**What and for whom**
- A floor-standing six-axis industrial robot arm for arc welding and dispensing, sold to small fabrication shops and cell builders.
- They run long seams with light torches, and have no robot specialist on site.

**Goals**
- Payload 5 kg at 1758 mm reach, from the base axis to the wrist centre. The load's centre lies up to 100 mm ahead of the tool face and 50 mm off its axis.
- Repeatability 0.1 mm.
- Travel, axes 1 to 6: at least ±140°, 210° in all, 220° in all, ±160°, ±115°, ±300°.
- Speed, axes 1 to 6: at least 130, 90, 120, 180, 220 and 380°/s.
- Mass under 300 kg, so that a shop hoist can set it down.

**Must fit**
- Floor plates with four M16 anchors on a 260 mm square.
- Our existing tools: six M5 on a 27 mm circle, a 10 H7 centre recess and a 5 H7 pin hole at radius 20 mm.
- A wire feeder on top of the elbow: four M6, 94 × 108 mm.
- Our control cabinet, which stands apart: 220 V class drives, one 16B power and one 6B signal connector.
- Six 24 V, 1 A user lines, ending at the elbow.

**Conditions and safety**
- IP54, 0 to 45 °C, weld spatter.
- ISO 10218-1. Every axis holds when power fails. Hard stops on axes 1 to 3 stop a runaway at full speed.

**Service**
- Cables are changed with the robot on its floor.
- The position memory's battery is changed with the cabinet on.

**Volume and making**
- 300 a year.
- We have our own machining, sheet-metal, welding, painting and assembly shops. Outside suppliers cover foundry work, forging, moulding, gears, electronics and surface treatment.

# The design

### What 5 kg at 1758 mm asks of each joint

Three lengths give the reach: the shoulder stands 190 mm ahead of the base axis, the upper arm is 730 mm, and the forearm runs 826 mm along a line 140 mm above the elbow. 190 + 730 + √(826² + 140²) = 1758 mm.

The worst holding case is the arm stretched level with its load. I estimate 675 N m at the shoulder and 150 N m at the elbow, still to be tested. At the wrist, the load's centre is 105 + 100 = 205 mm ahead of the bend axis and 50 mm off line, so 211 mm away: 5 × 9.81 × 0.211 = 10.3 N m.

### Where the motors and cables go

| Choice | Alternative | Why it loses |
|---|---|---|
| Elbow motor and reducer on the elbow axis | Motor at the shoulder, with a parallel link | The link has dead points 180° apart, and the brief asks for 220° |
| Base motor on its axis, cables rolling in a trough round it | Hollow reducer, cables through the middle | A bore for the cables puts the motor off the axis, behind another gear stage |
| Both hand motors across the fork | Tool motor on the tool axis | Its 104 mm body moves the load out: 5 × 9.81 × 0.313 = 15.4 N m before the hand's own weight, against a 16 N m drive |

The elbow drive has its price: 10.2 kg × 9.81 × 0.73 m = 73 N m more at the shoulder.

### Six drives, sized from the load back

Axes 1 to 3 get cycloidal reducers, whose own angular-contact bearings carry the links. Axes 4 to 6 get strain-wave reducers, which are light and flat. The continuous limit is the motor's torque through its ratio at 80 %, or the reducer's rating where that is less.

| Axis | Motor, ratio | To hold, N m | Continuous limit, N m | Brake × ratio, N m |
|---|---|---|---|---|
| 1 base | 1.5 kW, 121 | none, upright | 690 | 1452 |
| 2 shoulder | 2 kW, 121 | 675 (estimate) | 920 | 1452 |
| 3 elbow | 1 kW, 126 | 150 (estimate) | 320 | 403 |
| 4 roll | 0.4 kW, 1.5 × 80 | 10.3, and about 1 for the hand | 82 | 180 |
| 5 bend | 0.2 kW, 100 | 10.3, and about 1 for the hand | 16 | 150 |
| 6 tool | 0.2 kW, 50 | 5 × 9.81 × 0.05 = 2.5 | 21 | 75 |

Screw rings carry the big torques by friction. At the shoulder's output, twelve M10 at 45 kN give 12 × 45 × 0.15 × 60 mm = 4.9 kN m, against a peak of 2.5 kN m.

### A hollow, one-sided arm

The upper arm is a hollow box with 18 mm walls, about 90 mm wide at its waist. It bolts to one side of each joint, where the reducer's own bearings carry the load. Its hub floors are 24 and 20 mm thick, and the screws are driven from the far side.

The roll motor stands 105 mm beside the forearm's axis and drives through a belt. This leaves the axis free for a cable guide of 22 mm bore.

### Getting power past the bend axis

The hand has no motor and no cable. One belt drives the bend reducer in the fork's cheek. The other drives a spindle on the bend axis, then a pair of mitre gears and the tool's reducer. The tool therefore turns a little when the hand bends, and the controller has to correct it. Slotted motor plates tension both belts.

### Cables that turn with the joints

- **Base:** each cable lies in its own greased spring sleeve, and each bundle doubles back in a trough 53 mm wide. The bend's radius is 54 mm, which is 3.8 diameters of the thickest sleeve (14.2 mm).
- **Shoulder and elbow:** the arm's bundle crosses in conduits outside the joints.
- **Roll:** four cables run free for 515 mm, so a half turn twists them by 180 / 0.515 = 350° a metre. I specify cable rated for 360°.

### Stops

A 22 mm pin in the turret meets a lug on the base at 161°. The peak torque of 2080 N m at radius 151 mm presses with 13.8 kN. At a lever of 23 mm that is 317 N m, or 303 MPa at the pin's root, below the yield of about 325 MPa that S355 has in the 80 mm bar it is turned from. A full-speed runaway should bend the pin, which is then replaced; it stays soft so that it doesn't break. How far it bends isn't worked out yet. Pin and lug overlap by only 7 mm, so a pin that folds too far could ride over the lug. Before release I must set the arm's energy against what the pin absorbs, and make pin and lug larger if it falls short. Polyurethane buffers end the travel of axes 2 and 3.

Where the forearm folds down, its buffer ends the travel at 65°. That leaves 160 + 65 = 225° for the 220° asked. With travel to 85°, a side cover could touch the turret when the forearm is rolled, and a full-speed runaway could drive the fork into the shoulder. From 65°, even a buffer crushed flat lets the iron lug behind it meet the arm by 80°. The forearm's line then passes 140 + 730 × cos 80° = 267 mm from the shoulder's axis. The rolled covers take up 94 mm of that and the shoulder 113 mm, so 60 mm stays free.

### Materials and processes at 300 a year

Sand castings suit this volume: a pattern serves for years, and cores make the rooms for cables and motors. They need 1° of draft, and machining on most fitting faces. Iron gives stiffness up to the elbow; beyond it aluminium saves weight where the lever is longest. Castings, the encoder board and surface treatment come from outside suppliers; machining, sheet cutting, painting and assembly suit our own shops.

| Pieces | Material | Process |
|---|---|---|
| Base | cast iron | sand cast, milled, painted |
| Turret, upper arm, elbow housing | ductile iron | sand cast, milled, painted |
| Forearm sleeve and tube, fork, tilt housing, side covers | aluminium A356 | sand cast; turned or milled, painted |
| Wrist nose, input housing and cover, bearing cap, nose spacer | aluminium 6061-T6 | turned, drilled; the nose is also painted |
| Tool flange, trunnion, bevel spindle | steel 42CrMo4 | turned, blackened |
| Roll shaft, bearing spacer | steel C45 | turned; the shaft is also painted |
| Clamp ring, gear washers | steel C45 | laser cut; the ring is also turned and threaded |
| Toothed pulleys | aluminium 7075-T6 | turned, teeth milled, anodised |
| Stop pin | steel S355 | turned, zinc plated |
| Arm and elbow covers, tilt lid, cable bridge, gland flanges | aluminium 5052-H32 | laser cut, tapped where needed; covers and lid painted |
| Connector and motor plates, hatch, trough cover, pulley flanges and washer | steel S235 | laser cut; painted or zinc plated |
| Gaskets | NBR, 1 mm | laser cut |
| Cable guide; shims | acetal; brass | turned |
| Encoder board | FR4 | etched, fitted |

Motors with brakes and absolute encoders, reducers, mitre gears, belts, bearings, seals, buffers, glands and connectors are bought. The bend reducer's mounting faces, and the input shafts of the bend and tool reducers, are made to order.

### Building it, and reaching in later

1. Fit the base drive in the turret, lower it on to the base and screw it from below. Lay the two bundles.
2. Add the shoulder drive and the upper arm.
3. Build the elbow and the wrist on the bench, then join them to the arm.
4. Draw the remaining cables through, close the covers and set each axis at its zero marks.

A 120 × 88 mm opening in the drum's side lets a hand fold a new bundle in the trough with the robot on its floor. The encoder battery has its own hatch. Two M16 eyebolts in the turret, with a third sling round the upper arm, lift the folded robot, its elbow at 65°.

### Check against the brief

| Target | Verdict |
|---|---|
| 5 kg at 1758 mm | Reach met; holding torques within limits by estimate, load to be tested |
| Repeatability 0.1 mm | To be tested |
| Travel | Met: ±160°, 240°, 225°, ±180°, ±129°, ±360°; some folded poses are barred |
| Speed | 147, 101, 134, 200, 250 and 443°/s lie within the motors' top speeds; under full load to be tested |
| Under 300 kg | Met: 272 kg |
| Floor, tool, feeder and cabinet interfaces | Met: four M16 on a 260 mm square; six M5 on a 27 mm circle, 10 H7 recess, 5 H7 hole at 20 mm; four M6 at 94 × 108 mm; 220 V motors, one 16B and one 6B connector |
| Six user lines at the elbow | Met: M12 socket, 8 poles rated 2 A and 30 V, for lines of 1 A and 24 V |
| IP54, 0 to 45 °C, spatter | To be tested |
| ISO 10218-1 | To be assessed with the cabinet; the base stop has one fixed position, so a narrower range rests on the controller. **Missed** there: the standard wants a means of fitting adjustable stops on this axis |
| Holding without power | Met by calculation, with the estimated loads: every brake exceeds its load; axes 4 to 6 also rely on their belts |
| Stops hold a full-speed runaway | Not shown: the base pin's bending is to be worked out first, then all three axes tested |
| Cable change in place | Opening provided; to be tested |
| Battery change with cabinet on | Hatch provided; to be tested |

The base must get seats for movable stop blocks, whose fastening has to be worked out for a full-speed runaway. Axes 4 to 6 have only software limits. The roll cables' twist margin is thin, at 350° against 360° a metre, and the tight bend in the base trough needs a life test.

I haven't yet drawn the movable base stops in the model that follows, and I won't release it without them.

design.py (build123d, millimetres) builds the pieces and their assembly, and ends with product, the parts list, where each made piece names the folder of its shop programs. Its other words: bodies: what moves as one, the first standing still; joins: how the copies of a body hold; joints: a tree, each at 0 in the pose drawn; couples: gears, screws, belts and cables; cables: drawn only; order: each copy with the way it comes from, and how far; show: about six seconds of the product at work; stands: false if it is held, hung or bolted down; mounted: what a wall, door or bench holds; yearly: how many are made in a year; spec: the ratings, loads, sizes and flows of such a product; drives: what moves each axis; tools: tool points with their payload; unit: two parts of one bought reducer or screw. Part 1 of 5:

FILE: design.py
"""Six-axis industrial robot arm: 5 kg at 1758 mm, floor standing, for welding and dispensing."""

import math
from functools import cache
from typing import NamedTuple

from build123d import *


# ---------------------------------------------------------------- axes
SHOULDER_OFFSET, SHOULDER_HEIGHT = 190, 440  # J2 ahead of J1, and above the floor
UPPER_ARM = 730  # J2 to J3
ELBOW_RISE = 140  # J3 up to the J4 line
FOREARM = 826  # J3 to the wrist centre, along J4
TOOL_LENGTH = 105  # wrist centre to the flange's face

# ---------------------------------------------------------------- shop sizes
DRAFT = 1  # degrees, on all sand castings
LEAN = math.tan(math.radians(DRAFT))
EDGE = 0.5  # lead-in chamfer
FIT, TIGHT = 0.04, 0.01  # off the diameter of a pilot; on a bearing's journal
GASKET, GASKET_FITTED = 1, 0.8
PITCH = {3: 0.5, 4: 0.7, 5: 0.8, 6: 1, 8: 1.25, 10: 1.5, 12: 1, 16: 2, 20: 1.5, 25: 1.5, 30: 0.75, 32: 1.5, 36: 1.5, 40: 1.5}
CLEARANCE = {3: 3.4, 4: 4.5, 5: 5.5, 6: 6.6, 8: 9, 10: 11}
CAP_HEAD = {3: (5.5, 2.5), 4: (7, 3), 5: (8.5, 4), 6: (10, 5), 8: (13, 6), 10: (16, 8)}  # ISO 4762: head, key
BUTTON_HEAD = {3: (5.7, 1.65, 2), 4: (7.6, 2.2, 2.5), 5: (9.5, 2.75, 3)}  # ISO 7380: head, height, key
X, Y, Z = Vector(1, 0, 0), Vector(0, 1, 0), Vector(0, 0, 1)


def facing(at, way):
    """The plane through a point that looks along way."""
    return Plane(at, x_dir=Y if abs(way.X) > 0.9 else X, z_dir=way)


def level(z, way=Z):
    return facing((0, 0, z), way)


def side(y):
    """The side view at y: its coordinates are x and z, and it looks toward -y."""
    return Plane.XZ.offset(-y)


def polar(radius, angle):
    return radius * math.cos(math.radians(angle)), radius * math.sin(math.radians(angle))


def ring(count, circle, start=None):
    """Even spots on a bolt circle, half a pitch off the x axis unless start is given."""
    start = 180 / count if start is None else start
    return [polar(circle / 2, start + 360 * k / count) for k in range(count)]


def square(u, v, at=(0, 0)):
    return [(at[0] + a * u, at[1] + b * v) for a, b in ((1, 1), (-1, 1), (-1, -1), (1, -1))]


def rounded(u0, v0, u1, v1, radius=0):
    return [(u0, v0, radius), (u1, v0, radius), (u1, v1, radius), (u0, v1, radius)]


def centred(size, radius, at=(0, 0)):
    return rounded(at[0] - size[0] / 2, at[1] - size[1] / 2, at[0] + size[0] / 2, at[1] + size[1] / 2, radius)


def arc_corners(radius, start, end, centre=(0, 0)):
    """The corners of an arc of under 180 degrees between two angles."""
    far = radius / math.cos(math.radians(end - start) / 2)
    spots = [polar(radius, start), (*polar(far, (start + end) / 2), radius), polar(radius, end)]
    return [(centre[0] + u, centre[1] + v, *rest) for u, v, *rest in spots]


def both_sides(points):
    """Corners on one side of the v axis, and back down the other."""
    return [*points, *((-u, *rest) for u, *rest in points[::-1])]


class Holes(NamedTuple):
    """Holes of one size in a face that looks out of the metal."""

    face: Plane
    spots: list
    d: float
    depth: float  # of the thread, or of the plain hole
    kind: str = "tapped"  # tapped, plain or reamed
    through: bool = False
    counterbore: tuple = ()  # diameter, depth
    edge: float = 0  # chamfer at the hole's own mouth, where a hand can meet it

    @property
    def drill(self):
        return round(self.d - (PITCH[self.d] if self.kind == "tapped" else 0.2 if self.kind == "reamed" else 0), 1)

    @property
    def drill_depth(self):
        return self.depth + (0 if self.through else 3 * PITCH[self.d] if self.kind == "tapped" else 1 if self.kind == "reamed" else 0)

    def seats(self, grip=0):
        """Where the screws bear, grip above the face."""
        return [self.face.location * Pos(u, v, grip) for u, v in self.spots]

    def threads(self):
        ends = [[list(self.face.from_local_coords((u, v, z))) for z in (0, -self.depth)] for u, v in self.spots]
        return [{"male": False, "d": self.d, "pitch": PITCH[self.d], "from": a, "to": b} for a, b in ends]


class Seat(NamedTuple):
    """A machined bore with a flat floor, or a through bore, with its lead-in."""

    face: Plane
    d: float
    depth: float
    edge: float = EDGE


class Groove(NamedTuple):
    """A turned groove about z, from the diameter mouth to the diameter d."""

    start: float
    width: float
    mouth: float
    d: float


class Mark(NamedTuple):
    """One of a joint's two notches, which a gauge blade lines up at zero; it lies in the rim at the origin of face, whose x points outward."""

    face: Plane
    length: float = 8


class Arris(NamedTuple):
    """A cut edge that a hand meets, and that is broken by EDGE. It runs through corners of an outline on its face, with the metal on its left."""

    face: Plane
    points: list
    closed: bool = False

    @property
    def legs(self):
        return corners(self.points)[:None if self.closed else -1]


MARK_W = 3  # width and depth of the notches
THIN_CORD, THIN_GROOVE = 1.5, (2, 1.2)  # O-rings of the forearm's sleeve and the wrist's nose; their groove's width and depth


def clear(face, spots, thread, depth, counterbore=()):
    return Holes(face, spots, CLEARANCE[thread], depth, "plain", True, counterbore)


def cord_groove(start, bore, shaft):
    """The groove in a bore for an O-ring that seals on a shaft."""
    return Groove(start, THIN_GROOVE[0], bore, round(shaft + 2 * THIN_GROOVE[1], 1))


def rim(face, out, radius):
    return Plane(face.origin + out.normalized() * radius, out, face.z_dir)


def round_arris(face, d, way=1):
    """The rim of a boss (way 1), or the mouth of a bore (way -1)."""
    return Arris(face, centred((d, d), d / 2)[::way], True)


def sloping(x, y, z):
    """At x and y, the top face that is z high on the parting y = 0, and falls away from it with the draft."""
    return facing((x, y, z - abs(y) * LEAN), Z + Y * math.copysign(LEAN, y))


def drafted(points, edge, along, y):
    """The drafted flank that rises from y = 0 over one edge of a counter-clockwise outline in x and z; its origin lies so far along that edge, at y."""
    start, end = (Vector(u, y, v) for u, v, *_ in points[edge:edge + 2])
    way = (end - start).normalized()
    out = Y.cross(way)
    return Plane(start + way * along - out * abs(y) * LEAN, way, out + Y * math.copysign(LEAN, y))


# ---------------------------------------------------------------- servo motors, each with brake and absolute encoder
class Servo(NamedTuple):
    flange: float
    flange_t: float
    corner: float  # chamfer or relief along the body's edges
    pilot: float
    pilot_h: float
    circle: float
    screw: int
    shaft: float
    shaft_l: float
    key: float
    end_screw: int
    length: float


J1_SERVO = Servo(130, 14, 13, 110, 5, 145, 8, 22, 55, 6, 6, 168)
J2_SERVO = J1_SERVO._replace(length=187)
J3_SERVO = Servo(80, 8, 16, 70, 3, 90, 6, 19, 35, 6, 6, 150)
J4_SERVO = Servo(60, 6.5, 11, 50, 3, 70, 5, 14, 30, 5, 4, 116)
WRIST_SERVO = J4_SERVO._replace(length=104)
CAP_D, CAP_H, CAP_ROUND = 90, 42, 12  # encoder cap of the two large motors
PLUG_D, PLUG_REACH = 34, 112  # its plug, from the motor's axis
MOTOR_CORD = {J1_SERVO.flange: 2, J3_SERVO.flange: 1.5}  # of the O-ring round a motor's pilot, by flange; it lies in a rebate of the housing


# ---------------------------------------------------------------- cycloidal reducers: z = 0 is the output face
class Cycloid(NamedTuple):
    ratio: int
    length: float
    flange: float
    seat: float  # output face to the back of the case's flange
    flange_t: float
    pilot: float
    carrier: float
    recess: float
    case_circle: float
    case_screw: int
    out_circle: float
    out_screw: int
    hub: float  # of the input gear
    motor: float  # output face to the motor's flange
    wall: float  # of the housing, under the motor

    @property
    def case_spots(self):
        return ring(16, self.case_circle)

    @property
    def out_spots(self):
        return ring(12, self.out_circle)


# diameter, ratio and mass are those of the RV-N series, whose screw rings carry the torque by friction (twice the peak) and have no dowel
BIG_RV = Cycloid(121, 70, 208, 44, 22, 179, 150, 80, 194, 8, 120, 10, 35, 94, 22)  # J1 and J2
SMALL_RV = Cycloid(126, 64, 159, 42, 18, 134, 112, 60, 147, 6, 88, 8, 30, 84, 18)  # J3
PILOT_PLAY = 0.07  # of a reducer's case in its bore, H7/h7
SPIGOT_H = 4  # of the link that enters a reducer's output
CORD, CORD_GROOVE = 3, (4.2, 2.4)  # O-rings of the reducers; their groove's width and depth


def reducer_seats(output, rv, servo, mouth):
    """Bores and tapped rings of a housing, for a reducer whose output face is the plane output; the housing ends mouth behind it."""
    motor_face = facing(output.offset(-rv.motor).origin, -output.z_dir)
    cord = MOTOR_CORD[servo.flange]
    return {
        "counterbore": Seat(output.offset(-mouth), rv.flange + 1, rv.seat - mouth),
        "pilot": Seat(output.offset(-rv.seat), rv.pilot, rv.motor - rv.wall - rv.seat, 1),
        "motor pilot": Seat(output.offset(rv.wall - rv.motor), servo.pilot, rv.wall),
        "rebate": Seat(motor_face, servo.pilot + 2.8 * cord, 0.8 * cord, 0),
        "case": Holes(output.offset(-rv.seat), rv.case_spots, rv.case_screw, 2.25 * rv.case_screw),
        "motor": Holes(motor_face, ring(4, servo.circle), servo.screw, round(1.6 * servo.screw)),  # blind, so that no grease passes the O-ring
    }


# ---------------------------------------------------------------- base
FOOT, FOOT_T, FOOT_ROUND = 314, 26, 27
ANCHOR_SQUARE, ANCHOR_D = 260, 18  # for M16
DRUM_R, DRUM_H = 165, 165
TROUGH_R, TROUGH_FLOOR = 145, 22  # the harness rolls in this trough as J1 turns
J1_MOTOR_Z = 200
J1_OUTPUT_Z = J1_MOTOR_Z - BIG_RV.motor
PEDESTAL_R, UNDER_R, DECK_T = 92, 73, 30
BOX_REAR, BOX_HALF, BOX_H, BOX_ROUND = 256, 111, 126, 6
HUMP_HALF, HUMP_H = 88, 135
BOX_ROOM, BOX_WALL = rounded(-86, 20, 86, 110, 10), 158  # y and z; x of the wall between it and the trough
BOX_WINDOW = rounded(-70, 76, 70, 110, 10)  # in that wall: J1 is drained through here
# The harness is laid, greased and looked over through an opening in the far side of the drum, which a cover closes
SERVICE_FACE, SERVICE_OPENING, SERVICE_COVER, SERVICE_COVER_T = facing((20, DRUM_R + 1, 86), Y), (120, 88), (150, 120), 3
SERVICE_PAD_HALF, SERVICE_PAD_H, SERVICE_PAD_T = 78, 148, 40
SERVICE_SPOTS = [(67 * u, 52 * v) for u in (-1, 0, 1) for v in (-1, 0, 1) if u or v]
SERVICE_HOLES = Holes(SERVICE_FACE, SERVICE_SPOTS, 5, 10)
HARNESS_ANGLE, HARNESS_R = 25, 125  # where the harness rises through the turret, to either side
V_RING_D, V_RING_W, V_RING_SEAT = 320, 6.5, 6  # the J1 seal: diameter of its seat, its width, and the seat's height
RIM_LUG_H, RIM_LUG_ANGLE = 10, 14.5  # the J1 stop on the front of the rim: height and half angle
MARK_BOSS_HALF, MARK_BOSS_TOP = 10, 157  # on the box, under the turret's rim
BOX_FACE = facing((BOX_REAR, 0, 65), X)
BOX_SPOTS = [*square(96, 35), *square(36, 53)]
ANCHOR_HOLES = Holes(level(FOOT_T), square(ANCHOR_SQUARE / 2, ANCHOR_SQUARE / 2), ANCHOR_D, FOOT_T, "plain", True, (32, 3), EDGE)
ANCHOR_DISH = 1  # no chamfer mill reaches down beside the drum, so the spot faces' mouths are cast with this chamfer
FOOT_DOWELS = Holes(level(0, -Z), [(0, 148), (0, -148)], 12, 16, "reamed", edge=EDGE)
UNDER_TOP, UNDER_ROUND = J1_OUTPUT_Z - DECK_T - 3, 3  # of the pedestal's hollow, as cast
DECK_SEAT = Seat(level(UNDER_TOP - UNDER_ROUND, -Z), 2 * UNDER_R + 1, UNDER_ROUND + 3, 0)
FOOT_ARRISES = [round_arris(facing((*spot, 0), -Z), d, -1) for spot, d in [((0, 0), 2 * (UNDER_R + 2)), *((spot, ANCHOR_D) for spot in ANCHOR_HOLES.spots)]]
DECK_HOLES = clear(level(J1_OUTPUT_Z), BIG_RV.out_spots, BIG_RV.out_screw, DECK_T)
DRAIN_Z, SUMP_X = 92, 28  # J1's grease drains down a sump and out of the pedestal's side, behind the window
DRAIN_HOLE = Holes(facing((PEDESTAL_R, 0, DRAIN_Z), X), [(0, 0)], 10, 15)
DRAIN_WAY = Holes(DRAIN_HOLE.face, [(0, 0)], DRAIN_HOLE.drill, PEDESTAL_R - SUMP_X + 1, "plain")
DRAIN_SUMP = Holes(level(J1_OUTPUT_Z + SPIGOT_H), [(SUMP_X, 0)], CLEARANCE[6], J1_OUTPUT_Z + SPIGOT_H - DRAIN_Z, "plain")
WEEP_AT, CHANNEL_W, CHANNEL_H = 84, 10, 3  # holes and channels under the foot, which drain the trough
WEEP_HOLES = clear(level(CHANNEL_H, -Z), square(WEEP_AT, WEEP_AT), 6, TROUGH_FLOOR - CHANNEL_H)._replace(edge=EDGE)
BOX_HOLES = Holes(BOX_FACE, BOX_SPOTS, 5, 10)
BOX_SIDE = [(BOX_HALF, 0), (BOX_HALF - BOX_H * LEAN, BOX_H, BOX_ROUND), (HUMP_HALF - BOX_H * LEAN, BOX_H), (HUMP_HALF - HUMP_H * LEAN, HUMP_H, BOX_ROUND)]  # y and z
BOX_ARRIS = Arris(facing((BOX_REAR, 0, 0), X), both_sides(BOX_SIDE))
SERVICE_ARRIS = Arris(Plane((SERVICE_FACE.origin.X, SERVICE_FACE.origin.Y, 0), -X, Y), both_sides([(SERVICE_PAD_HALF, 0), (SERVICE_PAD_HALF - SERVICE_PAD_H * LEAN, SERVICE_PAD_H)]))
# At each end a bundle's spring sleeves are held in one fitting, which passes through the casting. In the open it is screwed into a flange, and a gland into that flange's other face;
HARNESS_GLAND, GLAND_SUNK, SLEEVE_HOLE_D = 36, 3, 39  # thread of glands and fittings; depth of the seats; the holes in the castings
GLAND_FLANGE_R, GLAND_FLANGE_T, EAR_R, EAR_AT = 23, 15, 7, 29
GLAND_FLANGE_HOLES = [Holes(level(GLAND_FLANGE_T), [(0, 0)], HARNESS_GLAND, GLAND_FLANGE_T, through=True), clear(level(GLAND_FLANGE_T), ring(2, 2 * EAR_AT, 0), 5, GLAND_FLANGE_T)]
BOX_SEAT, BOX_SEAT_FACE = centred((164, 58), 12, (0, 2)), facing((BOX_WALL - GLAND_SUNK, 0, 51), X)
BOX_SLEEVE_HOLES = Holes(BOX_SEAT_FACE, [(-44, 0), (44, 0)], SLEEVE_HOLE_D, 32, "plain", True)
BOX_EAR_HOLES = Holes(BOX_SEAT_FACE, [(y + way * EAR_AT, z) for y, z in BOX_SLEEVE_HOLES.spots for way in (1, -1)], 5, 14)
BASE_EARTH_HOLE = Holes(BOX_SEAT_FACE, [(0, -17)], 5, 11, through=True)

# connector plate and what it carries
PLATE_T = 5
PLATE_OUTLINE = rounded(-103, -60, 103, 60, 8)
SOCKETS = [(13, 70), (65, 103)]  # signal, power: y, and the span of the screws of rectangular housings of sizes 6B and 16B
SOCKET_SCREWS, SOCKET_CUTOUT_W, SOCKET_CUTOUT_LESS = 32, 35, 18  # across; the cutout's width, and how much shorter it is than the span
BOARD_AT, BOARD_SIZE, BOARD_T, BOARD_SCREWS, POST_H = (-47, 0), (70, 82), 1.6, (30, 36), 20
EARTH_AT = (39, 0)
CELL_AT = (0, 21)  # on the board's back, behind a hatch
HATCH_AT, HATCH, HATCH_T, HATCH_OPENING, HATCH_SCREWS = (BOARD_AT[0], -CELL_AT[1]), (74, 50), 2, (58, 20), (20, 18.5)
HATCH_HOLES = Holes(level(PLATE_T), square(*HATCH_SCREWS, HATCH_AT), 4, PLATE_T, through=True)
SOCKET_HOLES = Holes(level(PLATE_T), [p for y, span in SOCKETS for p in square(SOCKET_SCREWS / 2, span / 2, (y, 0))], 4, PLATE_T, through=True)
POST_HOLES = Holes(level(PLATE_T), square(*BOARD_SCREWS, BOARD_AT), 3, PLATE_T, through=True)
EARTH_HOLE = Holes(level(PLATE_T), [EARTH_AT], 5, PLATE_T, through=True)

# ---------------------------------------------------------------- turret
DISC_R, DISC_Z, DISC_TOP = 178, 167, 204
DAIS_R, DAIS_TOP, DAIS_REAR, DAIS_FILLET = 160, 274, 87, 6
SHOULDER_R, SHOULDER_FAR, HOOD_NEAR, HOOD_T = 112, 73, 72, 12
FAR_SLOPE, NEAR_SLOPE = 33, 36  # of the shoulder's front, from upright
HOOD_ROUND = 42  # of the hood's top corner
LUG = [(-190, 246), (-74, 246), (-74, 342), (-128, 335), (-183, 266), (-190, 266)]  # x and z
LUG_Y = 128
CROWN_PAD_R, CROWN_PAD_Y, CROWN_PAD_H = 11, 22, 1  # round the J2 grease plug
COLLAR_R = 105  # round the J1 reducer
WELL_R, WELL_MOUTH = 88, 44  # the J1 motor stands in this well, which is open to the rear
MOTOR_SEAT_D = 170
DAIS_ROOM_R, DAIS_ROOM_TOP = 114, 240  # cored ring round the well
FOOT_ROOM = [(-80, DISC_TOP), (-132, DISC_TOP, 8), (-155, DAIS_ROOM_TOP, 8), (-80, DAIS_ROOM_TOP)]  # cored room under the shoulder, x and z
FOOT_ROOM_HALF, SHOULDER_ROOM_Y = 42, (24, 42)
SHOULDER_ROOM = [(-104, DAIS_ROOM_TOP - 10), (-144, DAIS_ROOM_TOP - 10), (-195, 312, 8), (-104, 330, 8)]
ARM_NEAR = 88  # the J2 output face
J1_OUTPUT = level(J1_OUTPUT_Z, -Z)
J2_OUTPUT = facing((-SHOULDER_OFFSET, ARM_NEAR, SHOULDER_HEIGHT), Y)
J1_SEATS = reducer_seats(J1_OUTPUT, BIG_RV, J1_SERVO, BIG_RV.seat)
J2_SEATS = reducer_seats(J2_OUTPUT, BIG_RV, J2_SERVO, ARM_NEAR - SHOULDER_FAR)
J1_MOTOR_SEAT = Seat(level(DISC_TOP), MOTOR_SEAT_D, DISC_TOP - J1_MOTOR_Z, 0)
J1_STOP_R, STOP_PIN_D, STOP_PILOT, STOP_FLANGE, STOP_FLATS, STOP_FLANGE_T = 151, 22, 40, 76, 42, 12
STOP_GROOVE_W, STOP_GROOVE_H = 26, 11  # under the disc, all round: the lug runs in it
STOP_SPOT = Seat(facing((J1_STOP_R, 0, DISC_TOP), Z), STOP_FLANGE + 2, GLAND_SUNK, 0)
STOP_FACE = STOP_SPOT.face.offset(-STOP_SPOT.depth)
STOP_BORE = Seat(STOP_FACE, STOP_PILOT, 26)
STOP_TAPS = Holes(STOP_FACE, [(0, 29), (0, -29)], 8, 15)
STOP_PIN_L, STOP_PIN_HOLES = STOP_FACE.origin.Z - DISC_Z - 1, clear(level(STOP_FLANGE_T), STOP_TAPS.spots, STOP_TAPS.d, STOP_FLANGE_T)
# The arm's flanks meet the buffers squarely, so these are only pressed against cast iron: up to 43 kN at J2 and 16 kN at J3
J2_BUFFER, J3_BUFFER = (50, 25, 10, 16), (40, 20, 8, 12)  # diameter, height, thread and length of the stud
J2_BUFFER_Y = 103
J2_STOP_HOLES = [Holes(drafted(LUG, edge, along, J2_BUFFER_Y), [(0, 0)], J2_BUFFER[2], J2_BUFFER[3] + 3) for edge, along in ((2, 27), (3, 56))]
DISC_SEAT = rounded(DAIS_REAR + 2, -92, 140, 92, 12)  # of the two gland flanges
HARNESS_HOLES = Holes(level(DISC_TOP - GLAND_SUNK), [polar(HARNESS_R, way * HARNESS_ANGLE) for way in (-1, 1)], SLEEVE_HOLE_D, DISC_TOP - GLAND_SUNK - DISC_Z, "plain", True)
DISC_EAR_HOLES = BOX_EAR_HOLES._replace(face=HARNESS_HOLES.face, spots=[(x, y + way * EAR_AT) for x, y in HARNESS_HOLES.spots for way in (1, -1)])
# The J2 conduit's clamp stands on a boss in the dais's flank; at this angle it aims the conduit a little outward, so that its slack bows away from the arm
CLAMP_ANGLE, CLAMP_Z, CLAMP_BOSS_R, CLAMP_BOSS_H, CLAMP_BOSS_TAPER = 80, 245, 13, 3, 20
CLAMP_FACE = Plane((*polar(DAIS_R + CLAMP_BOSS_H, CLAMP_ANGLE), CLAMP_Z), Vector(*polar(1, CLAMP_ANGLE + 90)), Vector(*polar(1, CLAMP_ANGLE)))
CLAMP_HOLE = Holes(CLAMP_FACE, [(0, 0)], 10, 18)
TURRET_EARTH_HOLE = Holes(level(J1_MOTOR_Z), [(75, 0)], 5, 8)
# It is lifted folded (J2 -45, J3 65) by two M16 eyebolts, with a third sling round the upper arm
EYEBOLT_HOLES = Holes(level(DAIS_TOP), [(-42, 124), (-70, -100)], 16, 31, counterbore=(38, 4), edge=EDGE)
BRACKET_SPOTS = [(73, -118), (13, -116), (13, -140), (-15, -114)]  # for the user's cable bracket
BRACKET_HOLES = [Holes(level(sloping(*spot, DAIS_TOP).origin.Z), [spot], 6, 12, edge=EDGE) for spot in BRACKET_SPOTS]
J2_GREASE_HOLE = Holes(level(SHOULDER_HEIGHT + SHOULDER_R + CROWN_PAD_H), [(-SHOULDER_OFFSET, CROWN_PAD_Y)], 10, 25, through=True, edge=EDGE)
J1_GREASE_HOLES = Holes(level(J1_MOTOR_Z), [(0, -76), (0, 76)], 10, BIG_RV.wall, through=True)  # inlet and outlet
BASE_MARK, DISC_MARK = (Mark(rim(face, X, DISC_R)) for face in (level(MARK_BOSS_TOP), level(DISC_Z, -Z)))
SHOULDER_MARK = Mark(rim(J2_SEATS["counterbore"].face, Z, SHOULDER_R - SHOULDER_FAR * LEAN))
DISC_ARRIS, MOTOR_PAD_ARRIS = round_arris(level(DISC_Z, -Z), 2 * DISC_R), round_arris(J2_SEATS["motor"].face, MOTOR_SEAT_D)
EYEBOLT_ARRISES = [round_arris(sloping(*spot, DAIS_TOP), EYEBOLT_HOLES.counterbore[0], -1) for spot in EYEBOLT_HOLES.spots]


def disc_arrises():
    """Round the seats of the gland flanges and the stop pin, as far as they lie clear of the dais."""
    (near, _, corner), _, (far, half, _), _ = DISC_SEAT
    r = STOP_SPOT.d / 2
    meets = math.degrees(math.acos((far - J1_STOP_R) / r))  # where the stop pin's seat meets that of the flanges
    leaves = math.degrees(math.acos((DISC_R ** 2 - J1_STOP_R ** 2 - r ** 2) / (2 * J1_STOP_R * r)))  # and the disc's rim
    half_run = [(near + corner, half), (far, half, corner), *arc_corners(r, meets, leaves, (J1_STOP_R, 0))]
    rim_angle = math.degrees(math.atan2(*half_run[-1][::-1])) - 2
    ledge = [(near, 0), (near, WELL_MOUTH - 10)]
    tops = [Arris(Plane((0, 0, DISC_TOP), X, Z + Y * way * LEAN), [(u, way * v, *rest) for u, v, *rest in run[::way]]) for run in (half_run, ledge) for way in (1, -1)]
    return [*tops, Arris(level(STOP_FACE.origin.Z), arc_corners(DISC_R, -rim_angle, rim_angle))]


# ---------------------------------------------------------------- upper arm: origin on J2, z up the arm
ARM_PARTING, ARM_FAR, ARM_WALL = 104, 186, 18  # the parting is also the J3 output face
LOW_HUB_R, TOP_HUB_R = 80, 75
ARM_WAIST = [(0, LOW_HUB_R), (70, 78), (204, 58), (300, 49), (400, 45), (500, 47), (600, 55), (670, 68), (UPPER_ARM, TOP_HUB_R)]  # z, half width
ARM_INNER = [(-90, ARM_NEAR), (385, ARM_NEAR), (415, 93), (600, ARM_PARTING), (820, ARM_PARTING)]  # z, y of the face toward the motors
ARM_OUTER = [(-90, 118), (-5, 122, 20), (35, 156, 60), (180, ARM_FAR, 200), (655, ARM_FAR, 80), (725, 146, 60), (820, 134)]  # z, y, radius
ARM_ROOM = (95, 650)  # from, to
WINDOWS, WINDOW = (265, 575), (56, 80)  # z of the two core windows; width, length
PAD_Y, ARM_COVER, ARM_COVER_T = 188, (76, 116), 6
ARM_COVER_SPOTS = square(30, 49)
ARM_PAD_DRAFT = 10
ARM_PAD_LEDGE = 1 - (PAD_Y - ARM_FAR) * math.tan(math.radians(ARM_PAD_DRAFT))  # round a cover
ARM_PAD_ARRISES = [Arris(facing((0, PAD_Y, z), Y), centred([side + 2 * ARM_PAD_LEDGE for side in ARM_COVER], 8 + ARM_PAD_LEDGE), True) for z in WINDOWS]
LOW_HUB, TOP_HUB = facing((0, ARM_NEAR, 0), -Y), facing((0, ARM_PARTING, UPPER_ARM), -Y)
LOW_HUB_T, TOP_HUB_T = 24, 20
LOW_CUP = Seat(Plane((0, ARM_FAR, 0), -Z, Y), 140, ARM_FAR - ARM_NEAR - LOW_HUB_T, 0)
TOP_CUP = Seat(facing((0, ARM_FAR, UPPER_ARM), Y), 106, ARM_FAR - ARM_PARTING - TOP_HUB_T, 0)
HUB_HOLES = [clear(LOW_HUB, BIG_RV.out_spots, BIG_RV.out_screw, LOW_HUB_T), clear(TOP_HUB, SMALL_RV.out_spots, SMALL_RV.out_screw, TOP_HUB_T)]
HUB_ARRISES = [Arris(hub, [*arc_corners(r, start, start + 90), *arc_corners(r, start + 90, start + 180)[1:]]) for hub, r, start in ((LOW_HUB, LOW_HUB_R - (ARM_PARTING - ARM_NEAR) * LEAN, 180), (TOP_HUB, TOP_HUB_R, 0))]
HUB_RECESS_R = 16  # cast into each spigot
HUB_DRAINS = [Holes(hub, [(0, 0)], 10, t, through=True) for hub, t in ((LOW_HUB, LOW_HUB_T), (TOP_HUB, TOP_HUB_T))]
ARM_COVER_HOLES = [Holes(facing((0, PAD_Y, z), Y), ARM_COVER_SPOTS, 5, 11) for z in WINDOWS]
# Each hub has a curved rib and a zeroing boss; a gauge in the boss's hole drops its blade into the notch of the shoulder or the barrel
HUB_RIBS = [(0, 114, 126, 72, 42, 76), (UPPER_ARM, 104, 116, 263, 26, 98)]  # z of the hub, inner and outer radius, first angle, span, y
ZERO_BOSSES = [(0, 126, 90, 76), (UPPER_ARM, 98, 240, 90)]  # z of the hub, radius, angle, y
ZERO_BOSS_R = 10
ZERO_HOLES = [Holes(facing((0, y, z), -Y), [polar(radius, angle)], 6, 10, "reamed") for z, radius, angle, y in ZERO_BOSSES]
EARTH_BOSS_R, EARTH_BOSS_H = 7, 3
ARM_EARTH_HOLE = Holes(facing((0, ARM_NEAR + ARM_WALL + EARTH_BOSS_H, WINDOWS[0] - 20), Y), [(0, 0)], 5, 8)
ARM_CLAMP_HOLE = Holes(facing((0, ARM_NEAR + ARM_WALL, WINDOWS[0] + 30), Y), [(0, 0)], 6, 9)  # behind the lower window, for the clamp that grips the cables
CONDUIT_THREAD, CONDUIT_HOLE_D, ARM_GLAND_AT = 40, 40.5, (0, 12)  # the conduits' elbows stand in plain holes, with locknuts

# ---------------------------------------------------------------- elbow: origin on J3
BARREL_R, BARREL_NEAR, BARREL_FAR, J3_POCKET_R = 86, -33, 92, 67
ROLL_R, ROLL_ROOM_R = 66, 57
ELBOW_FRONT, ELBOW_NOSE, ELBOW_REAR, NOSE_WALL = -113, -118, 7, 10
ELBOW_TOP, PAD_TOP, PAD, PAD_ROUND = 207, 216, 20, 1
TOP_PADS = [(-100, 108), (-6, 108), (-6, 0)]
FRONT_PAD = rounded(ELBOW_FRONT, -37, -60, 35)  # x and y
TOP_NEAR = -12
BAY = [(ELBOW_FRONT, 110, 6), (-46, 110, 6), (ELBOW_REAR, ELBOW_TOP), (ELBOW_FRONT, ELBOW_TOP)]  # wiring bay, x and z; its sloping rear backs one J3 buffer
BAY_BUFFER_UP, BAY_BUFFER_Y = 50, 146  # that buffer's place up the slope and across it, where the arm's cast flank stays clear of it at the end of the range
BAY_END, BAY_ROUND, BAY_WALL, BAY_ROOM_ROUND = 170, 42, 8, 31
BAY_ROOM = [(-104, 120, 6), (-56, 120, 6), (-14, 196, 6), (-104, 196, 6)]  # x and z
# This lug backs the other; it reaches forward under the sleeve, so that even with its buffer crushed it meets the arm before the fork meets the shoulder
BAY_LUG, BAY_LUG_Y, J3_BUFFER_Y = [(ELBOW_FRONT, 120), (ELBOW_FRONT, 70), (-136, 64), (-131, 27), (-90, 53), (-68, 80), (-60, 120)], 152, 129
WEB = [(ELBOW_FRONT, 125), (ELBOW_FRONT, 96), (-84, 66), (-60, 20), (ELBOW_REAR - 3, 20), (ELBOW_REAR - 3, 125)]  # x and z
WEB_NEAR, WEB_FAR = -28, 84
CASE_REAR, CASE_HALF, CASE_END = -74, 47, -149  # belt case
CASE_STEP, CASE_CAST = -68, 5  # its rear is milled beyond this y, and stands so much higher as cast
CASE = rounded(ELBOW_FRONT - 2, ELBOW_RISE - CASE_HALF, CASE_REAR + CASE_CAST, ELBOW_RISE + CASE_HALF)
CASE_ROOM = rounded(-107, ELBOW_RISE - 30, -81, ELBOW_RISE + 30, 5)  # x and z
J4_MOTOR_Y = -105
J3_OUTPUT = facing((0, ARM_PARTING, 0), Y)
J3_SEATS = reducer_seats(J3_OUTPUT, SMALL_RV, J3_SERVO, ARM_PARTING - BARREL_FAR)
J3_STOP_HOLES = [Holes(drafted(BAY, 1, BAY_BUFFER_UP, BAY_BUFFER_Y), [(0, 0)], J3_BUFFER[2], 14, through=True), Holes(drafted(BAY_LUG, 3, 24, J3_BUFFER_Y), [(0, 0)], J3_BUFFER[2], J3_BUFFER[3] + 3)]
BARREL_MARK = Mark(rim(J3_SEATS["counterbore"].face, X.rotate(Axis.Y, -ZERO_BOSSES[1][2]), BARREL_R - BARREL_FAR * LEAN))
NOSE_FACE, REAR_FACE = facing((ELBOW_NOSE, 0, ELBOW_RISE), -X), facing((ELBOW_REAR, 0, ELBOW_RISE), X)
CASE_FACE = facing((CASE_REAR, J4_MOTOR_Y, ELBOW_RISE), X)
ROLL_SPOTS = ring(12, 102)
NOSE_SEAT = Seat(NOSE_FACE, 70, NOSE_WALL + 1)
NOSE_HOLES = clear(facing((ELBOW_NOSE + NOSE_WALL + 1, 0, ELBOW_RISE), X), ROLL_SPOTS, 5, NOSE_WALL + 1, (9.5, 1))
DOWEL_D, DOWEL_L, DOWEL_SLIP = 4, 12, 4.03  # one clocks each joint of the forearm; the last is the hole that slides over it
NOSE_DOWEL = Holes(NOSE_FACE, [(59, 0)], DOWEL_D, DOWEL_L / 2, "reamed")
BRIDGE_D, BRIDGE_BORE, BRIDGE_T, BRIDGE_POST_H, BRIDGE_SPOTS = 104, 32, 4, 30, ring(2, 92)  # a disc that keeps the cables off the roll pulley, and carries their clamp
BRIDGE_TAPS = Holes(NOSE_HOLES.face, BRIDGE_SPOTS, 4, NOSE_HOLES.depth, through=True, counterbore=NOSE_HOLES.counterbore)
COIL_R, COIL_START = 35, 120  # from the clamp at this angle the cables curl round the J4 axis, which lets the cover come off
BRIDGE_CLAMP_HOLE = Holes(level(BRIDGE_T), [polar(COIL_R, COIL_START)], ARM_CLAMP_HOLE.d, BRIDGE_T, through=True)
REAR_SEAT = Seat(REAR_FACE.offset(42), 2 * ROLL_R + 1, 42, 0)  # clears the barrel for the cover
REAR_SPOTS = ring(5, 123, 90)
REAR_ARRISES = [Arris(REAR_FACE, arc_corners(ROLL_R, *span)) for span in ((-42, 78), (102, 222))]  # between the barrel and the top
REAR_HOLES = Holes(REAR_FACE, REAR_SPOTS, 4, 9)
CASE_SEAT = Seat(CASE_FACE, 50, 7, 0)
SLOT_SPOTS = square(22, 37)  # of the motor plates
CASE_HOLES = Holes(CASE_FACE, SLOT_SPOTS, 4, 12)
BELT_PORT = Holes(drafted(CASE, 0, 21, -76), [(0, 0)], 25, 16, through=True)  # underneath: the J4 belt is guided, seen and its tension tried here
PAD_HOLES = Holes(level(PAD_TOP), [*TOP_PADS, (-100, 0)], 6, 10, edge=EDGE)  # for a wire feeder
BAY_GLAND_HOLE = Holes(facing((-72, BAY_END, 145), Y), [(0, 0)], CONDUIT_HOLE_D, BAY_WALL, "plain", True)  # the bay's floor keeps the locknut from turning
J3_GREASE_HOLE = Holes(facing((BARREL_R, 43, 0), X), [(0, 0)], 10, 21, through=True, edge=EDGE)
CASE_END_HALF, CASE_STEP_HALF = (CASE_HALF + y * LEAN for y in (CASE_END, CASE_STEP))
CASE_ARRIS = Arris(Plane((CASE_REAR, 0, ELBOW_RISE), Z, X), both_sides([(CASE_STEP_HALF, 5 - CASE_STEP), (CASE_END_HALF, -CASE_END)]))
CASE_STEP_FACE = facing((CASE_REAR + CASE_CAST + CASE_STEP * LEAN, CASE_STEP, ELBOW_RISE), X)
CASE_STEP_ARRISES = [Arris(CASE_STEP_FACE, [(0, high), (0, low)]) for high, low in ((CASE_HALF, 25), (-25, -CASE_HALF))]  # on both sides of the roll housing
TOP_NEAR_ARRIS = Arris(level(ELBOW_TOP), [(FRONT_PAD[1][0] + 3, TOP_NEAR), (ELBOW_REAR, TOP_NEAR), (ELBOW_REAR, 0)])
REAR_COVER_T = 4
# The cover has a gland on the J4 axis for the wrist's cables, one for those of J3 and J4, and five sockets on an arc
WRIST_GLAND_HOLE = Holes(level(REAR_COVER_T), [(0, 0)], 32, REAR_COVER_T, through=True)
REAR_GLAND_HOLE = WRIST_GLAND_HOLE._replace(spots=[polar(40, 198)])
REAR_SOCKETS, REAR_SOCKET_R, REAR_SOCKET_START, REAR_SOCKET_STEP = ["J6 encoder", "J6 power", "J5 power", "J5 encoder", "user lines"], 43, 252, 45
REAR_SOCKET_SPOTS = [polar(REAR_SOCKET_R, REAR_SOCKET_START + k * REAR_SOCKET_STEP) for k in range(len(REAR_SOCKETS))]
USER_SOCKET_HOLE = Holes(level(REAR_COVER_T), REAR_SOCKET_SPOTS[-1:], 12, REAR_COVER_T, through=True)
WRIST_SOCKET_HOLES = Holes(level(REAR_COVER_T), REAR_SOCKET_SPOTS[:-1], 20, REAR_COVER_T, through=True)

# ---------------------------------------------------------------- forearm: each piece along z, from its rear face
COLLAR_D, RIB_W, RIB_R = 126, 29, 61
BELL_L, SLEEVE_RIBS_END, SLEEVE_L, SLEEVE_R, SLEEVE_ROOM_R = 73, 197, 210, 50, 39
ROLL_FLANGE, ROLL_BODY, ROLL_FLANGE_T, ROLL_LENGTH = 110, 92, 12, 48  # J4 reducer
ROLL_BEARING, ROLL_SEAL = (65, 85, 10), (70, 85, 8)  # 6813 and its lip seal
ROLL_BEARING_Z = SLEEVE_L - ROLL_SEAL[2] - ROLL_BEARING[2]
SLEEVE_HOLES = Holes(level(ROLL_FLANGE_T, -Z), ROLL_SPOTS, 5, 11)
SLEEVE_DOWEL = NOSE_DOWEL._replace(face=level(EDGE, -Z), d=DOWEL_SLIP)
SLEEVE_GROOVE = cord_groove(8.5, ROLL_FLANGE, ROLL_FLANGE)
SHAFT_L, SHAFT_FLANGE_T, SHAFT_FLOOR, SHAFT_BORE = 173, 10, 28, 56  # roll shaft
ROLL_OUT_SPOTS, ROLL_RECESS, GUIDE_D, GUIDE_BORE = ring(8, 46), 34, 27, 22
TUBE_SPOTS = [polar(56, quarter + off) for quarter in (45, 135, 225, 315) for off in (-16, 16)]
SHAFT_HOLES = [clear(level(0, -Z), ROLL_OUT_SPOTS, 5, SHAFT_FLOOR), Holes(level(SHAFT_L), TUBE_SPOTS, 6, SHAFT_FLANGE_T, through=True)]
TUBE_L, TUBE_FLANGE_T, TUBE_R, TUBE_RIB_END, TUBE_PILOT, TUBE_ROOM_R, TUBE_WALL = 151, 16, 49, 54, 80, 38, 12
TUBE_FLOOR = TUBE_L - TUBE_WALL - 2
FORK_PILOT, FORK_BORE, FORK_SPOTS = 44, 36, ring(6, 60, 0)
TUBE_HOLES = [clear(level(TUBE_FLANGE_T + 2), TUBE_SPOTS, 6, TUBE_FLANGE_T + 2, (11, 9)), clear(level(TUBE_FLOOR, -Z), FORK_SPOTS, 6, TUBE_WALL + 2, (11, 2))]
SHAFT_DOWEL = NOSE_DOWEL._replace(face=level(SHAFT_L), spots=[(54, 0)], depth=SHAFT_FLANGE_T, through=True)
TUBE_DOWELS = [NOSE_DOWEL._replace(face=face, spots=spots, d=DOWEL_SLIP, depth=DOWEL_L / 2 + 1) for face, spots in ((level(0, -Z), SHAFT_DOWEL.spots), (level(TUBE_L), [(40, 0)]))]
SLEEVE_MARK, SHAFT_MARK = Mark(rim(level(SLEEVE_L), X, COLLAR_D / 2)), Mark(rim(level(SHAFT_L), X, COLLAR_D / 2), SHAFT_FLANGE_T)

# ---------------------------------------------------------------- fork and wrist: origin at the wrist centre, x toward the elbow
FORK_R, FORK_L, FORK_HALF, CHEEK = 52, 277, 60, 44
FORK_REAR = FOREARM + ELBOW_NOSE - ROLL_LENGTH - SHAFT_L - TUBE_L
NOTCH_TOP, NOTCH_RIDGE = 121, 74
NECK_R = TUBE_R - (TUBE_L - TUBE_FLANGE_T) * LEAN
POCKET_R, BEARING_FLOOR, MOTOR_FLOOR, FLOOR_STEP = 43, 54, 49, 118  # belt pockets
MOTOR_OPENING, LEDGE = [(120, -32, 6), (312, -32, 26), (312, 32, 26), (120, 32, 6)], 40  # it leaves room for fingers at each motor's plugs
J6_MOTOR_X, J5_MOTOR_X = 152.5, 247.5  # for belts of 425 and 615
WRIST_PILOT, WRIST_FLANGE, WRIST_FLANGE_T, WRIST_SPOTS = 63, 79, 5, ring(8, 71)  # J5 reducer and bearing cap
RIM_R = 48
COVER_SPOTS = [(-RIM_R, 0), (FORK_L + RIM_R, 0), *((k * FORK_L / 3, z) for k in range(4) for z in (RIM_R, -RIM_R))]
COVER_T, DOME_R, DOME_H, DOME_ROUND, DOME_WALL = 4, 44, 29, 19, 3.5
COVER_HOLES = clear(level(COVER_T), COVER_SPOTS, 3, COVER_T)
FORK_SIDES = {way: facing((0, way * FORK_HALF, 0), way * Y) for way in (1, -1)}
CHEEK_SEATS = {way: Seat(face.offset(BEARING_FLOOR - FORK_HALF), WRIST_PILOT, BEARING_FLOOR - CHEEK + 1) for way, face in FORK_SIDES.items()}
CHEEK_HOLES = {way: Holes(seat.face, WRIST_SPOTS, 4, seat.depth, through=True) for way, seat in CHEEK_SEATS.items()}
RIM_HOLES = {way: Holes(face, COVER_SPOTS, 3, 8) for way, face in FORK_SIDES.items()}
LEDGE_HOLES = {way: Holes(facing((x, way * MOTOR_FLOOR, 0), way * Y), SLOT_SPOTS, 4, MOTOR_FLOOR - LEDGE, through=True) for way, x in ((1, J6_MOTOR_X), (-1, J5_MOTOR_X))}
NECK_FACE = facing((FORK_REAR, 0, 0), X)
NECK_SEATS = [Seat(NECK_FACE, FORK_PILOT, SPIGOT_H + 1), Seat(NECK_FACE, FORK_BORE, 24, 0)]
NECK_HOLES = Holes(NECK_FACE, FORK_SPOTS, 6, 12)
NECK_DOWEL = NOSE_DOWEL._replace(face=NECK_FACE, spots=TUBE_DOWELS[1].spots)
CHEEK_MARK = Mark(rim(FORK_SIDES[1], -X - Z, FORK_R), FORK_HALF - CHEEK)

TILT_HALF, TILT_FRONT, TILT_BLOCK, TILT_REAR, TILT_R, HUB_INNER = 41, -41, -5, 41, 38, 33
TILT_ROOM_R, TILT_WALL = 32, 7
TILT_ROOM_FRONT, TILT_ROOM_ROUND = TILT_FRONT + TILT_WALL + 1, 5  # the cored room's corner is round, which keeps the nose screws' holes shut off from the grease
BOSS_X, BOSS_R, BOSS_TOP = -9, 8, 46  # grease boss
NOSE_STEP, NOSE_L, NOSE_D = 19, 48, 61
FLANGE_D, FLANGE_T, FLANGE_HUB = 52, 14, 35
# The tool face has the maker's own pattern, not that of ISO 9409-1; as there, an H7 recess centres the tool and an H7 pin hole clocks it
TOOL_HOLES = Holes(level(TOOL_LENGTH), ring(6, 27, 0), 5, 9)
TOOL_RECESS, TOOL_PIN = Holes(level(TOOL_LENGTH), [(0, 0)], 10, 6, "reamed"), Holes(level(TOOL_LENGTH), [(0, -20)], 5, 6, "reamed")

# J6, with z from the wrist centre toward the tool: a strain wave component set of size 17 has no case, so the nose is its housing
TIP_RATIO, SPLINE_Z, SPLINE_D, SPLINE_T, SPLINE_SPOTS = 50, 45, 60, 6.5, ring(8, 54)  # circular spline
SPLINE_PILOT, SPLINE_RECESS_H, INPUT_FLANGE = 48, 2, SPLINE_D - 0.2  # the spline's pilot centres it in the input housing, and its rim alone centres the nose
NOSE_GROOVE = cord_groove(1.5, SPLINE_D, INPUT_FLANGE)
CUP_D, CUP_WALL, CUP_ROOM, CUP_END, CUP_BOSS, CUP_BOSS_T, CUP_BORE, CUP_SPOTS = 43, 0.6, 46, 71.5, 27, 3, 10, ring(6, 19)  # flexspline
TIP_BEARING, TIP_SEAL = (30, 55, 10), (FLANGE_HUB, 45, 4)  # crossed-roller bearing, lip seal
# The cup is screwed straight to the flange's turned hub. The clamp ring is a thin nut on that hub, with thread lock; its raised face presses the bearing's inner ring alone
HUB_THREAD, HUB_THREAD_L, CLAMP_RING_FLATS, CLAMP_RING_T, CLAMP_RING_FACE, CLAMP_RING_STEP = TIP_BEARING[0], 3, 36, 2.7, 35, 0.4
TIP_BEARING_Z = CUP_END + HUB_THREAD_L
HUB_RELIEF = Groove(TIP_BEARING_Z, 1.6, HUB_THREAD + TIGHT, HUB_THREAD - 1.2)
CLAMP_RING_TAP = Holes(level(CLAMP_RING_T), [(0, 0)], HUB_THREAD, CLAMP_RING_T, through=True)
SPLINE_TAPS = Holes(level(SPLINE_Z, -Z), SPLINE_SPOTS, 3, SPLINE_T, through=True)
HUB_TAPS = Holes(level(CUP_END, -Z), CUP_SPOTS, 5, 11)
INPUT_HOUSING_HOLES = clear(level(SPLINE_Z), SPLINE_SPOTS, 3, SPLINE_Z + TILT_FRONT)
NOSE_RING = clear(level(NOSE_STEP), ring(8, 68, 0), 3, NOSE_STEP - EDGE, (6, 5))
NOSE_MARK, FLANGE_MARK = Mark(rim(level(NOSE_L), Y, NOSE_D / 2), 2.5), Mark(rim(level(TOOL_LENGTH), Y, FLANGE_D / 2), FLANGE_T)
TILT_FACE, TILT_BACK = facing((TILT_FRONT, 0, 0), -X), facing((TILT_REAR, 0, 0), X)
TIP_SEAT, NOSE_TAPS = Seat(TILT_FACE, 40, TILT_WALL + 1), Holes(TILT_FACE, NOSE_RING.spots, 3, 7)
TIP_SUNK = 3  # the spline screws' spot faces start above the room's round corner
TIP_HOLES = clear(facing((TILT_FRONT + TILT_WALL + TIP_SUNK, 0, 0), X), SPLINE_SPOTS, 3, TILT_WALL + TIP_SUNK, (6, TIP_SUNK))
BEND_SEAT, BEND_WALL, BEND_SPOTS = Seat(facing((0, -TILT_HALF, 0), -Y), 46, 2), 5.5, ring(6, 27)
BEND_HOLES = clear(BEND_SEAT.face.offset(-BEND_SEAT.depth), BEND_SPOTS, 5, BEND_WALL)
BEND_RELIEF = Holes(BEND_HOLES.face, [(0, 0)], 13, BEND_WALL, "plain", True)  # the wall round it stops the pilot bearing's outer ring
BEND_SPOT_FACE = Seat(facing((0, -20, 0), Y), 38, TILT_HALF - BEND_SEAT.depth - BEND_WALL - 20, 0)
TRUNNION_SEAT = Seat(facing((0, TILT_HALF, 0), Y), 40, 20)
TRUNNION_SPOTS = ring(4, 51)
TRUNNION_TAPS = Holes(TRUNNION_SEAT.face, TRUNNION_SPOTS, 5, 17, through=True)
TILT_MARK = Mark(rim(TRUNNION_SEAT.face, -X - Z, TILT_HALF - 1), TILT_HALF - HUB_INNER + 2)  # it runs right through the hub's rim
LID_SPOTS, LID_T = square(31, 31), 3
LID_HOLES = Holes(TILT_BACK, LID_SPOTS, 4, 10)
TILT_GREASE_HOLE = Holes(level(BOSS_TOP), [(BOSS_X, 0)], 6, BOSS_TOP - TILT_ROOM_R + 0.5, through=True)

# J6 bevel drive, along y from the wrist centre
MITRE_MODULE, MITRE_TEETH, MITRE_FRONT, MITRE_BACK, MITRE_HUB, MITRE_FACE = 1.5, 20, 12.5, 28, 24, 6
MITRE_KEY_AT, GEAR_WASHER_D, GEAR_WASHER_T = 22.5, 15, 3  # each gear is keyed, and an end screw clamps it with its shim and bearings against the shaft's collar
SPINDLE_D, SPINDLE_KEY, SPINDLE_TIP, SPINDLE_COLLAR = 10, 3, 16, 13

MITRE_END_HOLE = Holes(level(SPINDLE_TIP, -Z), [(0, 0)], 4, 11)
SPINDLE_BEARING, CHEEK_BEARING, PILOT_BEARING = (10, 22, 6), (35, 47, 7), (8, 16, 5)  # 6900, 6807, 688
SPINDLE_SEAL, BEND_SEAL = (SPINDLE_COLLAR, 19, 3), (14, 22, 3)  # lip seals, which keep the grease from the two belts
TILT_DRAIN_HOLE = Holes(level(-TILT_R, -Z), [(-23, 0)], 6, TILT_R - TILT_ROOM_R + 0.5, through=True)
PULLEY_SEAT_Y, CHEEK_BEARING_Y, TRUNNION_T, SHIM_T = 64.5, 52, 4, 1
INNER_BEARING_AT, OUTER_BEARING_Z = MITRE_BACK + SHIM_T, SPLINE_Z - SPLINE_RECESS_H - SPINDLE_BEARING[2]  # behind each gear; next to the J6 generator
SPINDLE_SEAL_Y = INNER_BEARING_AT + SPINDLE_BEARING[2] + 1
SPACER_T, SPACER_FLOAT = OUTER_BEARING_Z - INNER_BEARING_AT - SPINDLE_BEARING[2], 0.05  # between the generator's inner rings; the land between the outer ones is so much shorter

# ---------------------------------------------------------------- HTD 5M belt drives
BELT_PITCH, BELT_W, BELT_BACK, PITCH_LINE = 5, 12, 1.7, 0.57
SMALL_TEETH, ROLL_TEETH, TEETH_W = 24, 36, 13
GROOVE_H, GROOVE_R, GROOVE_TIP_R, GROOVE_FLARE = 2.16, 1.56, 0.48, 7  # the 5M groove of JB/T 7512.2: depth, radius of root and tips, and each flank's angle
RIM_T, RIM_H, WASHER_T = 1.5, 3.5, 2  # a pulley's own flange, and the loose one
BELT_END_Y = 80  # outer face of the wrist's pulleys; the belts run 2.5 or more clear of the screws' heads under them
MOTOR_PLATE, MOTOR_PLATE_T, SLOT_TRAVEL = (64, 84), 6, 4
MOTOR_PLATE_HOLES = Holes(level(MOTOR_PLATE_T), ring(4, J4_SERVO.circle), J4_SERVO.screw, MOTOR_PLATE_T, through=True)
ROLL_INPUT, ROLL_BORE, ROLL_WEB, ROLL_PULLEY_SPOTS = 40, 29, 5, ring(4, 34.5)
ROLL_PULLEY_HOLES = clear(level(RIM_T + TEETH_W), ROLL_PULLEY_SPOTS, 3, ROLL_WEB)
MOTOR_PULLEY_L = BELT_END_Y - MOTOR_FLOOR - WRIST_SERVO.pilot_h
WRIST_PULLEY_L = BELT_END_Y - PULLEY_SEAT_Y
KEYWAY = {3: 1.4, 5: 2.3, 6: 2.8}  # DIN 6885: a key's width, and its depth in the hub
PULLEY_WASHER_D = 24  # J4's motor pulley has no outer flange, so that it slides into its belt


# ---------------------------------------------------------------- strain wave reducers: z = 0 is the output face
class Wave(NamedTuple):
    ratio: int
    flange: float
    flange_t: float
    front: float  # output face to the flange
    body: float  # ahead of the flange
    boss: float  # behind it
    boss_l: float
    output: float
    proud: float  # of the output, from the case
    solid: float  # thickness of the output
    hollow: float
    shaft: list  # steps of the input shaft, from its end
    reach: float  # output face to that end
    case_holes: tuple
    out_holes: Holes


ROLL_PULLEY_X = CASE_REAR + MOTOR_PLATE_T - J4_SERVO.pilot_h - MOTOR_PULLEY_L - RIM_T
ROLL_REACH = ROLL_PULLEY_X + RIM_T + TEETH_W - ROLL_WEB - ELBOW_NOSE + ROLL_LENGTH
BEND_OUTPUT_Y = TILT_HALF - BEND_SEAT.depth
ROLL_WAVE = Wave(80, ROLL_FLANGE, ROLL_FLANGE_T, ROLL_LENGTH - ROLL_FLANGE_T, ROLL_BODY - 1, NOSE_SEAT.d, 8, 64, 4, 16, ROLL_BORE,
                 [(ROLL_INPUT - FIT, -ROLL_LENGTH)], ROLL_REACH, (ROLL_SPOTS, 5), Holes(level(0), ROLL_OUT_SPOTS, 5, 14))
# The flat J5 unit is 18.5 long and has no input bearings: its shaft runs in the input cover and in a pilot bearing. Its mounting faces are of no one catalogue
BEND_FLANGE_T, INPUT_COVER_T = 3.5, 3
INPUT_COVER_Y, BEND_BEARING_Y = BEARING_FLOOR + BEND_FLANGE_T, PULLEY_SEAT_Y - SHIM_T - SPINDLE_BEARING[2]
BEND_SEAL_Y = BEND_BEARING_Y - BEND_SEAL[2]
BEND_WAVE = Wave(100, WRIST_FLANGE, BEND_FLANGE_T, BEARING_FLOOR - BEND_OUTPUT_Y, WRIST_PILOT, 0, 0, BEND_SEAT.d, 4, 8, PILOT_BEARING[1],
                 [(SPINDLE_D - FIT / 2, BEND_OUTPUT_Y - BEND_BEARING_Y), (BEND_SEAL[0], BEND_OUTPUT_Y - BEND_SEAL_Y + 1)], BELT_END_Y - EDGE - BEND_OUTPUT_Y, (WRIST_SPOTS, 4), Holes(level(0), BEND_SPOTS, 5, 8, through=True))
INPUT_COVER_HOLES = clear(level(INPUT_COVER_Y + INPUT_COVER_T), WRIST_SPOTS, 4, INPUT_COVER_T)
ROLL_INPUT_HOLES = Holes(level(-ROLL_REACH, -Z), ROLL_PULLEY_SPOTS, 3, 7)
BEND_INPUT_HOLE = Holes(level(-BEND_WAVE.reach, -Z), [(0, 0)], 4, 11)
SPINDLE_END_HOLE = Holes(level(BELT_END_Y - EDGE), [(0, 0)], 4, 11)
SPINDLE_KEY_AT, SPINDLE_KEY_L, SPINDLE_KEYSEAT = BELT_END_Y - 8, 10, 1.8
TRUNNION_HOLES = clear(level(TILT_HALF + TRUNNION_T), TRUNNION_SPOTS, 5, TRUNNION_T)
CAP_HOLES = clear(level(BEARING_FLOOR + WRIST_FLANGE_T), WRIST_SPOTS, 4, WRIST_FLANGE_T)


def pulley_radius(teeth):
    return teeth * BELT_PITCH / (2 * math.pi) - PITCH_LINE


def groove_side(teeth):
    """One side of a pulley's groove that opens toward +x: where its tip leaves the rim, the top and the foot of its flank, and its root."""
    radius = pulley_radius(teeth)
    up, across = Vector(*polar(1, GROOVE_FLARE)), Vector(*polar(1, GROOVE_FLARE + 90))
    root = Vector(radius - GROOVE_H, 0)
    foot = root + X * GROOVE_R + across * GROOVE_R
    beside = foot + across * GROOVE_TIP_R
    flank = math.sqrt((radius - GROOVE_TIP_R) ** 2 - beside.dot(across) ** 2) - beside.dot(up)
    return [(point.X, point.Y) for point in ((beside + up * flank).normalized() * radius, foot + up * flank, foot, root)]


# ---------------------------------------------------------------- the harness, whose glands have their inserts made to order
CORE_D = {"J1 power": 13, "J2 power": 13, "J3 power": 11.5, "J4 power": 8, "J5 power": 8, "J6 power": 8, "turret earth": 4, "arm earth": 4}
SIGNAL_D = 6
HOSE_D, HOSE_BORE, HOSE_BEND, HOSE_SOCKET = 34, 31, 35, 20  # the conduits; bend and socket of their elbows
CONDUIT_FLATS, CONDUIT_HUB, CONDUIT_STUB, CONDUIT_NUT_T = 46, 8, 14, 5  # the elbows' hexagon, which holds their seal and swivel; their thread's length; their locknut
# In J1's trough each cable has a thin spring sleeve of its own, and slides on its neighbours; the two thickest lie side by side, on the same radius in the rolling bend
SLEEVE_OVER, SLEEVE_BEND, SLEEVE_BUNDLE_D = 1.2, 54, 32  # a sleeve of 0.5 wire is so much thicker than its cable; radius of a bundle's middle, and the room it takes
FITTING_D, FITTING_BORE, FITTING_L, FITTING_SEAT, FITTING_STUB = 38, 30, 16, 12, 6.5  # one holds the ends of a bundle's sleeves
# where each cable lies in its bundle, and in the inserts that grip it
MOTOR_BUNDLE = {"J1 power": (0, 7.2), "J2 power": (0, -7.2), "J1 encoder": (10.5, 4), "J2 encoder": (10.5, -4), "turret earth": (-9.5, 4)}
ARM_BUNDLE = {"J3 power": (0.5, -1.5), "J4 power": (-6.3, 8.5), "J5 power": (8.2, 6.6), "J6 power": (-10.5, 0.2), "J3 encoder": (-5, -10.4), "J4 encoder": (2.2, -11.3),
              "J5 encoder": (11.5, -1), "J6 encoder": (1.5, 11.5), "user lines": (8.6, -7.7), "arm earth": (-10.4, -7.1)}
WRIST_BUNDLE = {"J5 power": (-4.5, 2.5), "J6 power": (4.5, -2.5), "J5 encoder": (3, 5.5), "J6 encoder": (-3, -5.5)}
ELBOW_BUNDLE = {"J3 power": (1.5, 4.5), "J4 power": (-2, -6), "J3 encoder": (6, -4.5), "J4 encoder": (-7.5, 0)}
BUNDLES = {"motors": MOTOR_BUNDLE, "arm": ARM_BUNDLE, "wrist": WRIST_BUNDLE}
GROMMET_L, GROMMET_COLLAR = 9, 1.2
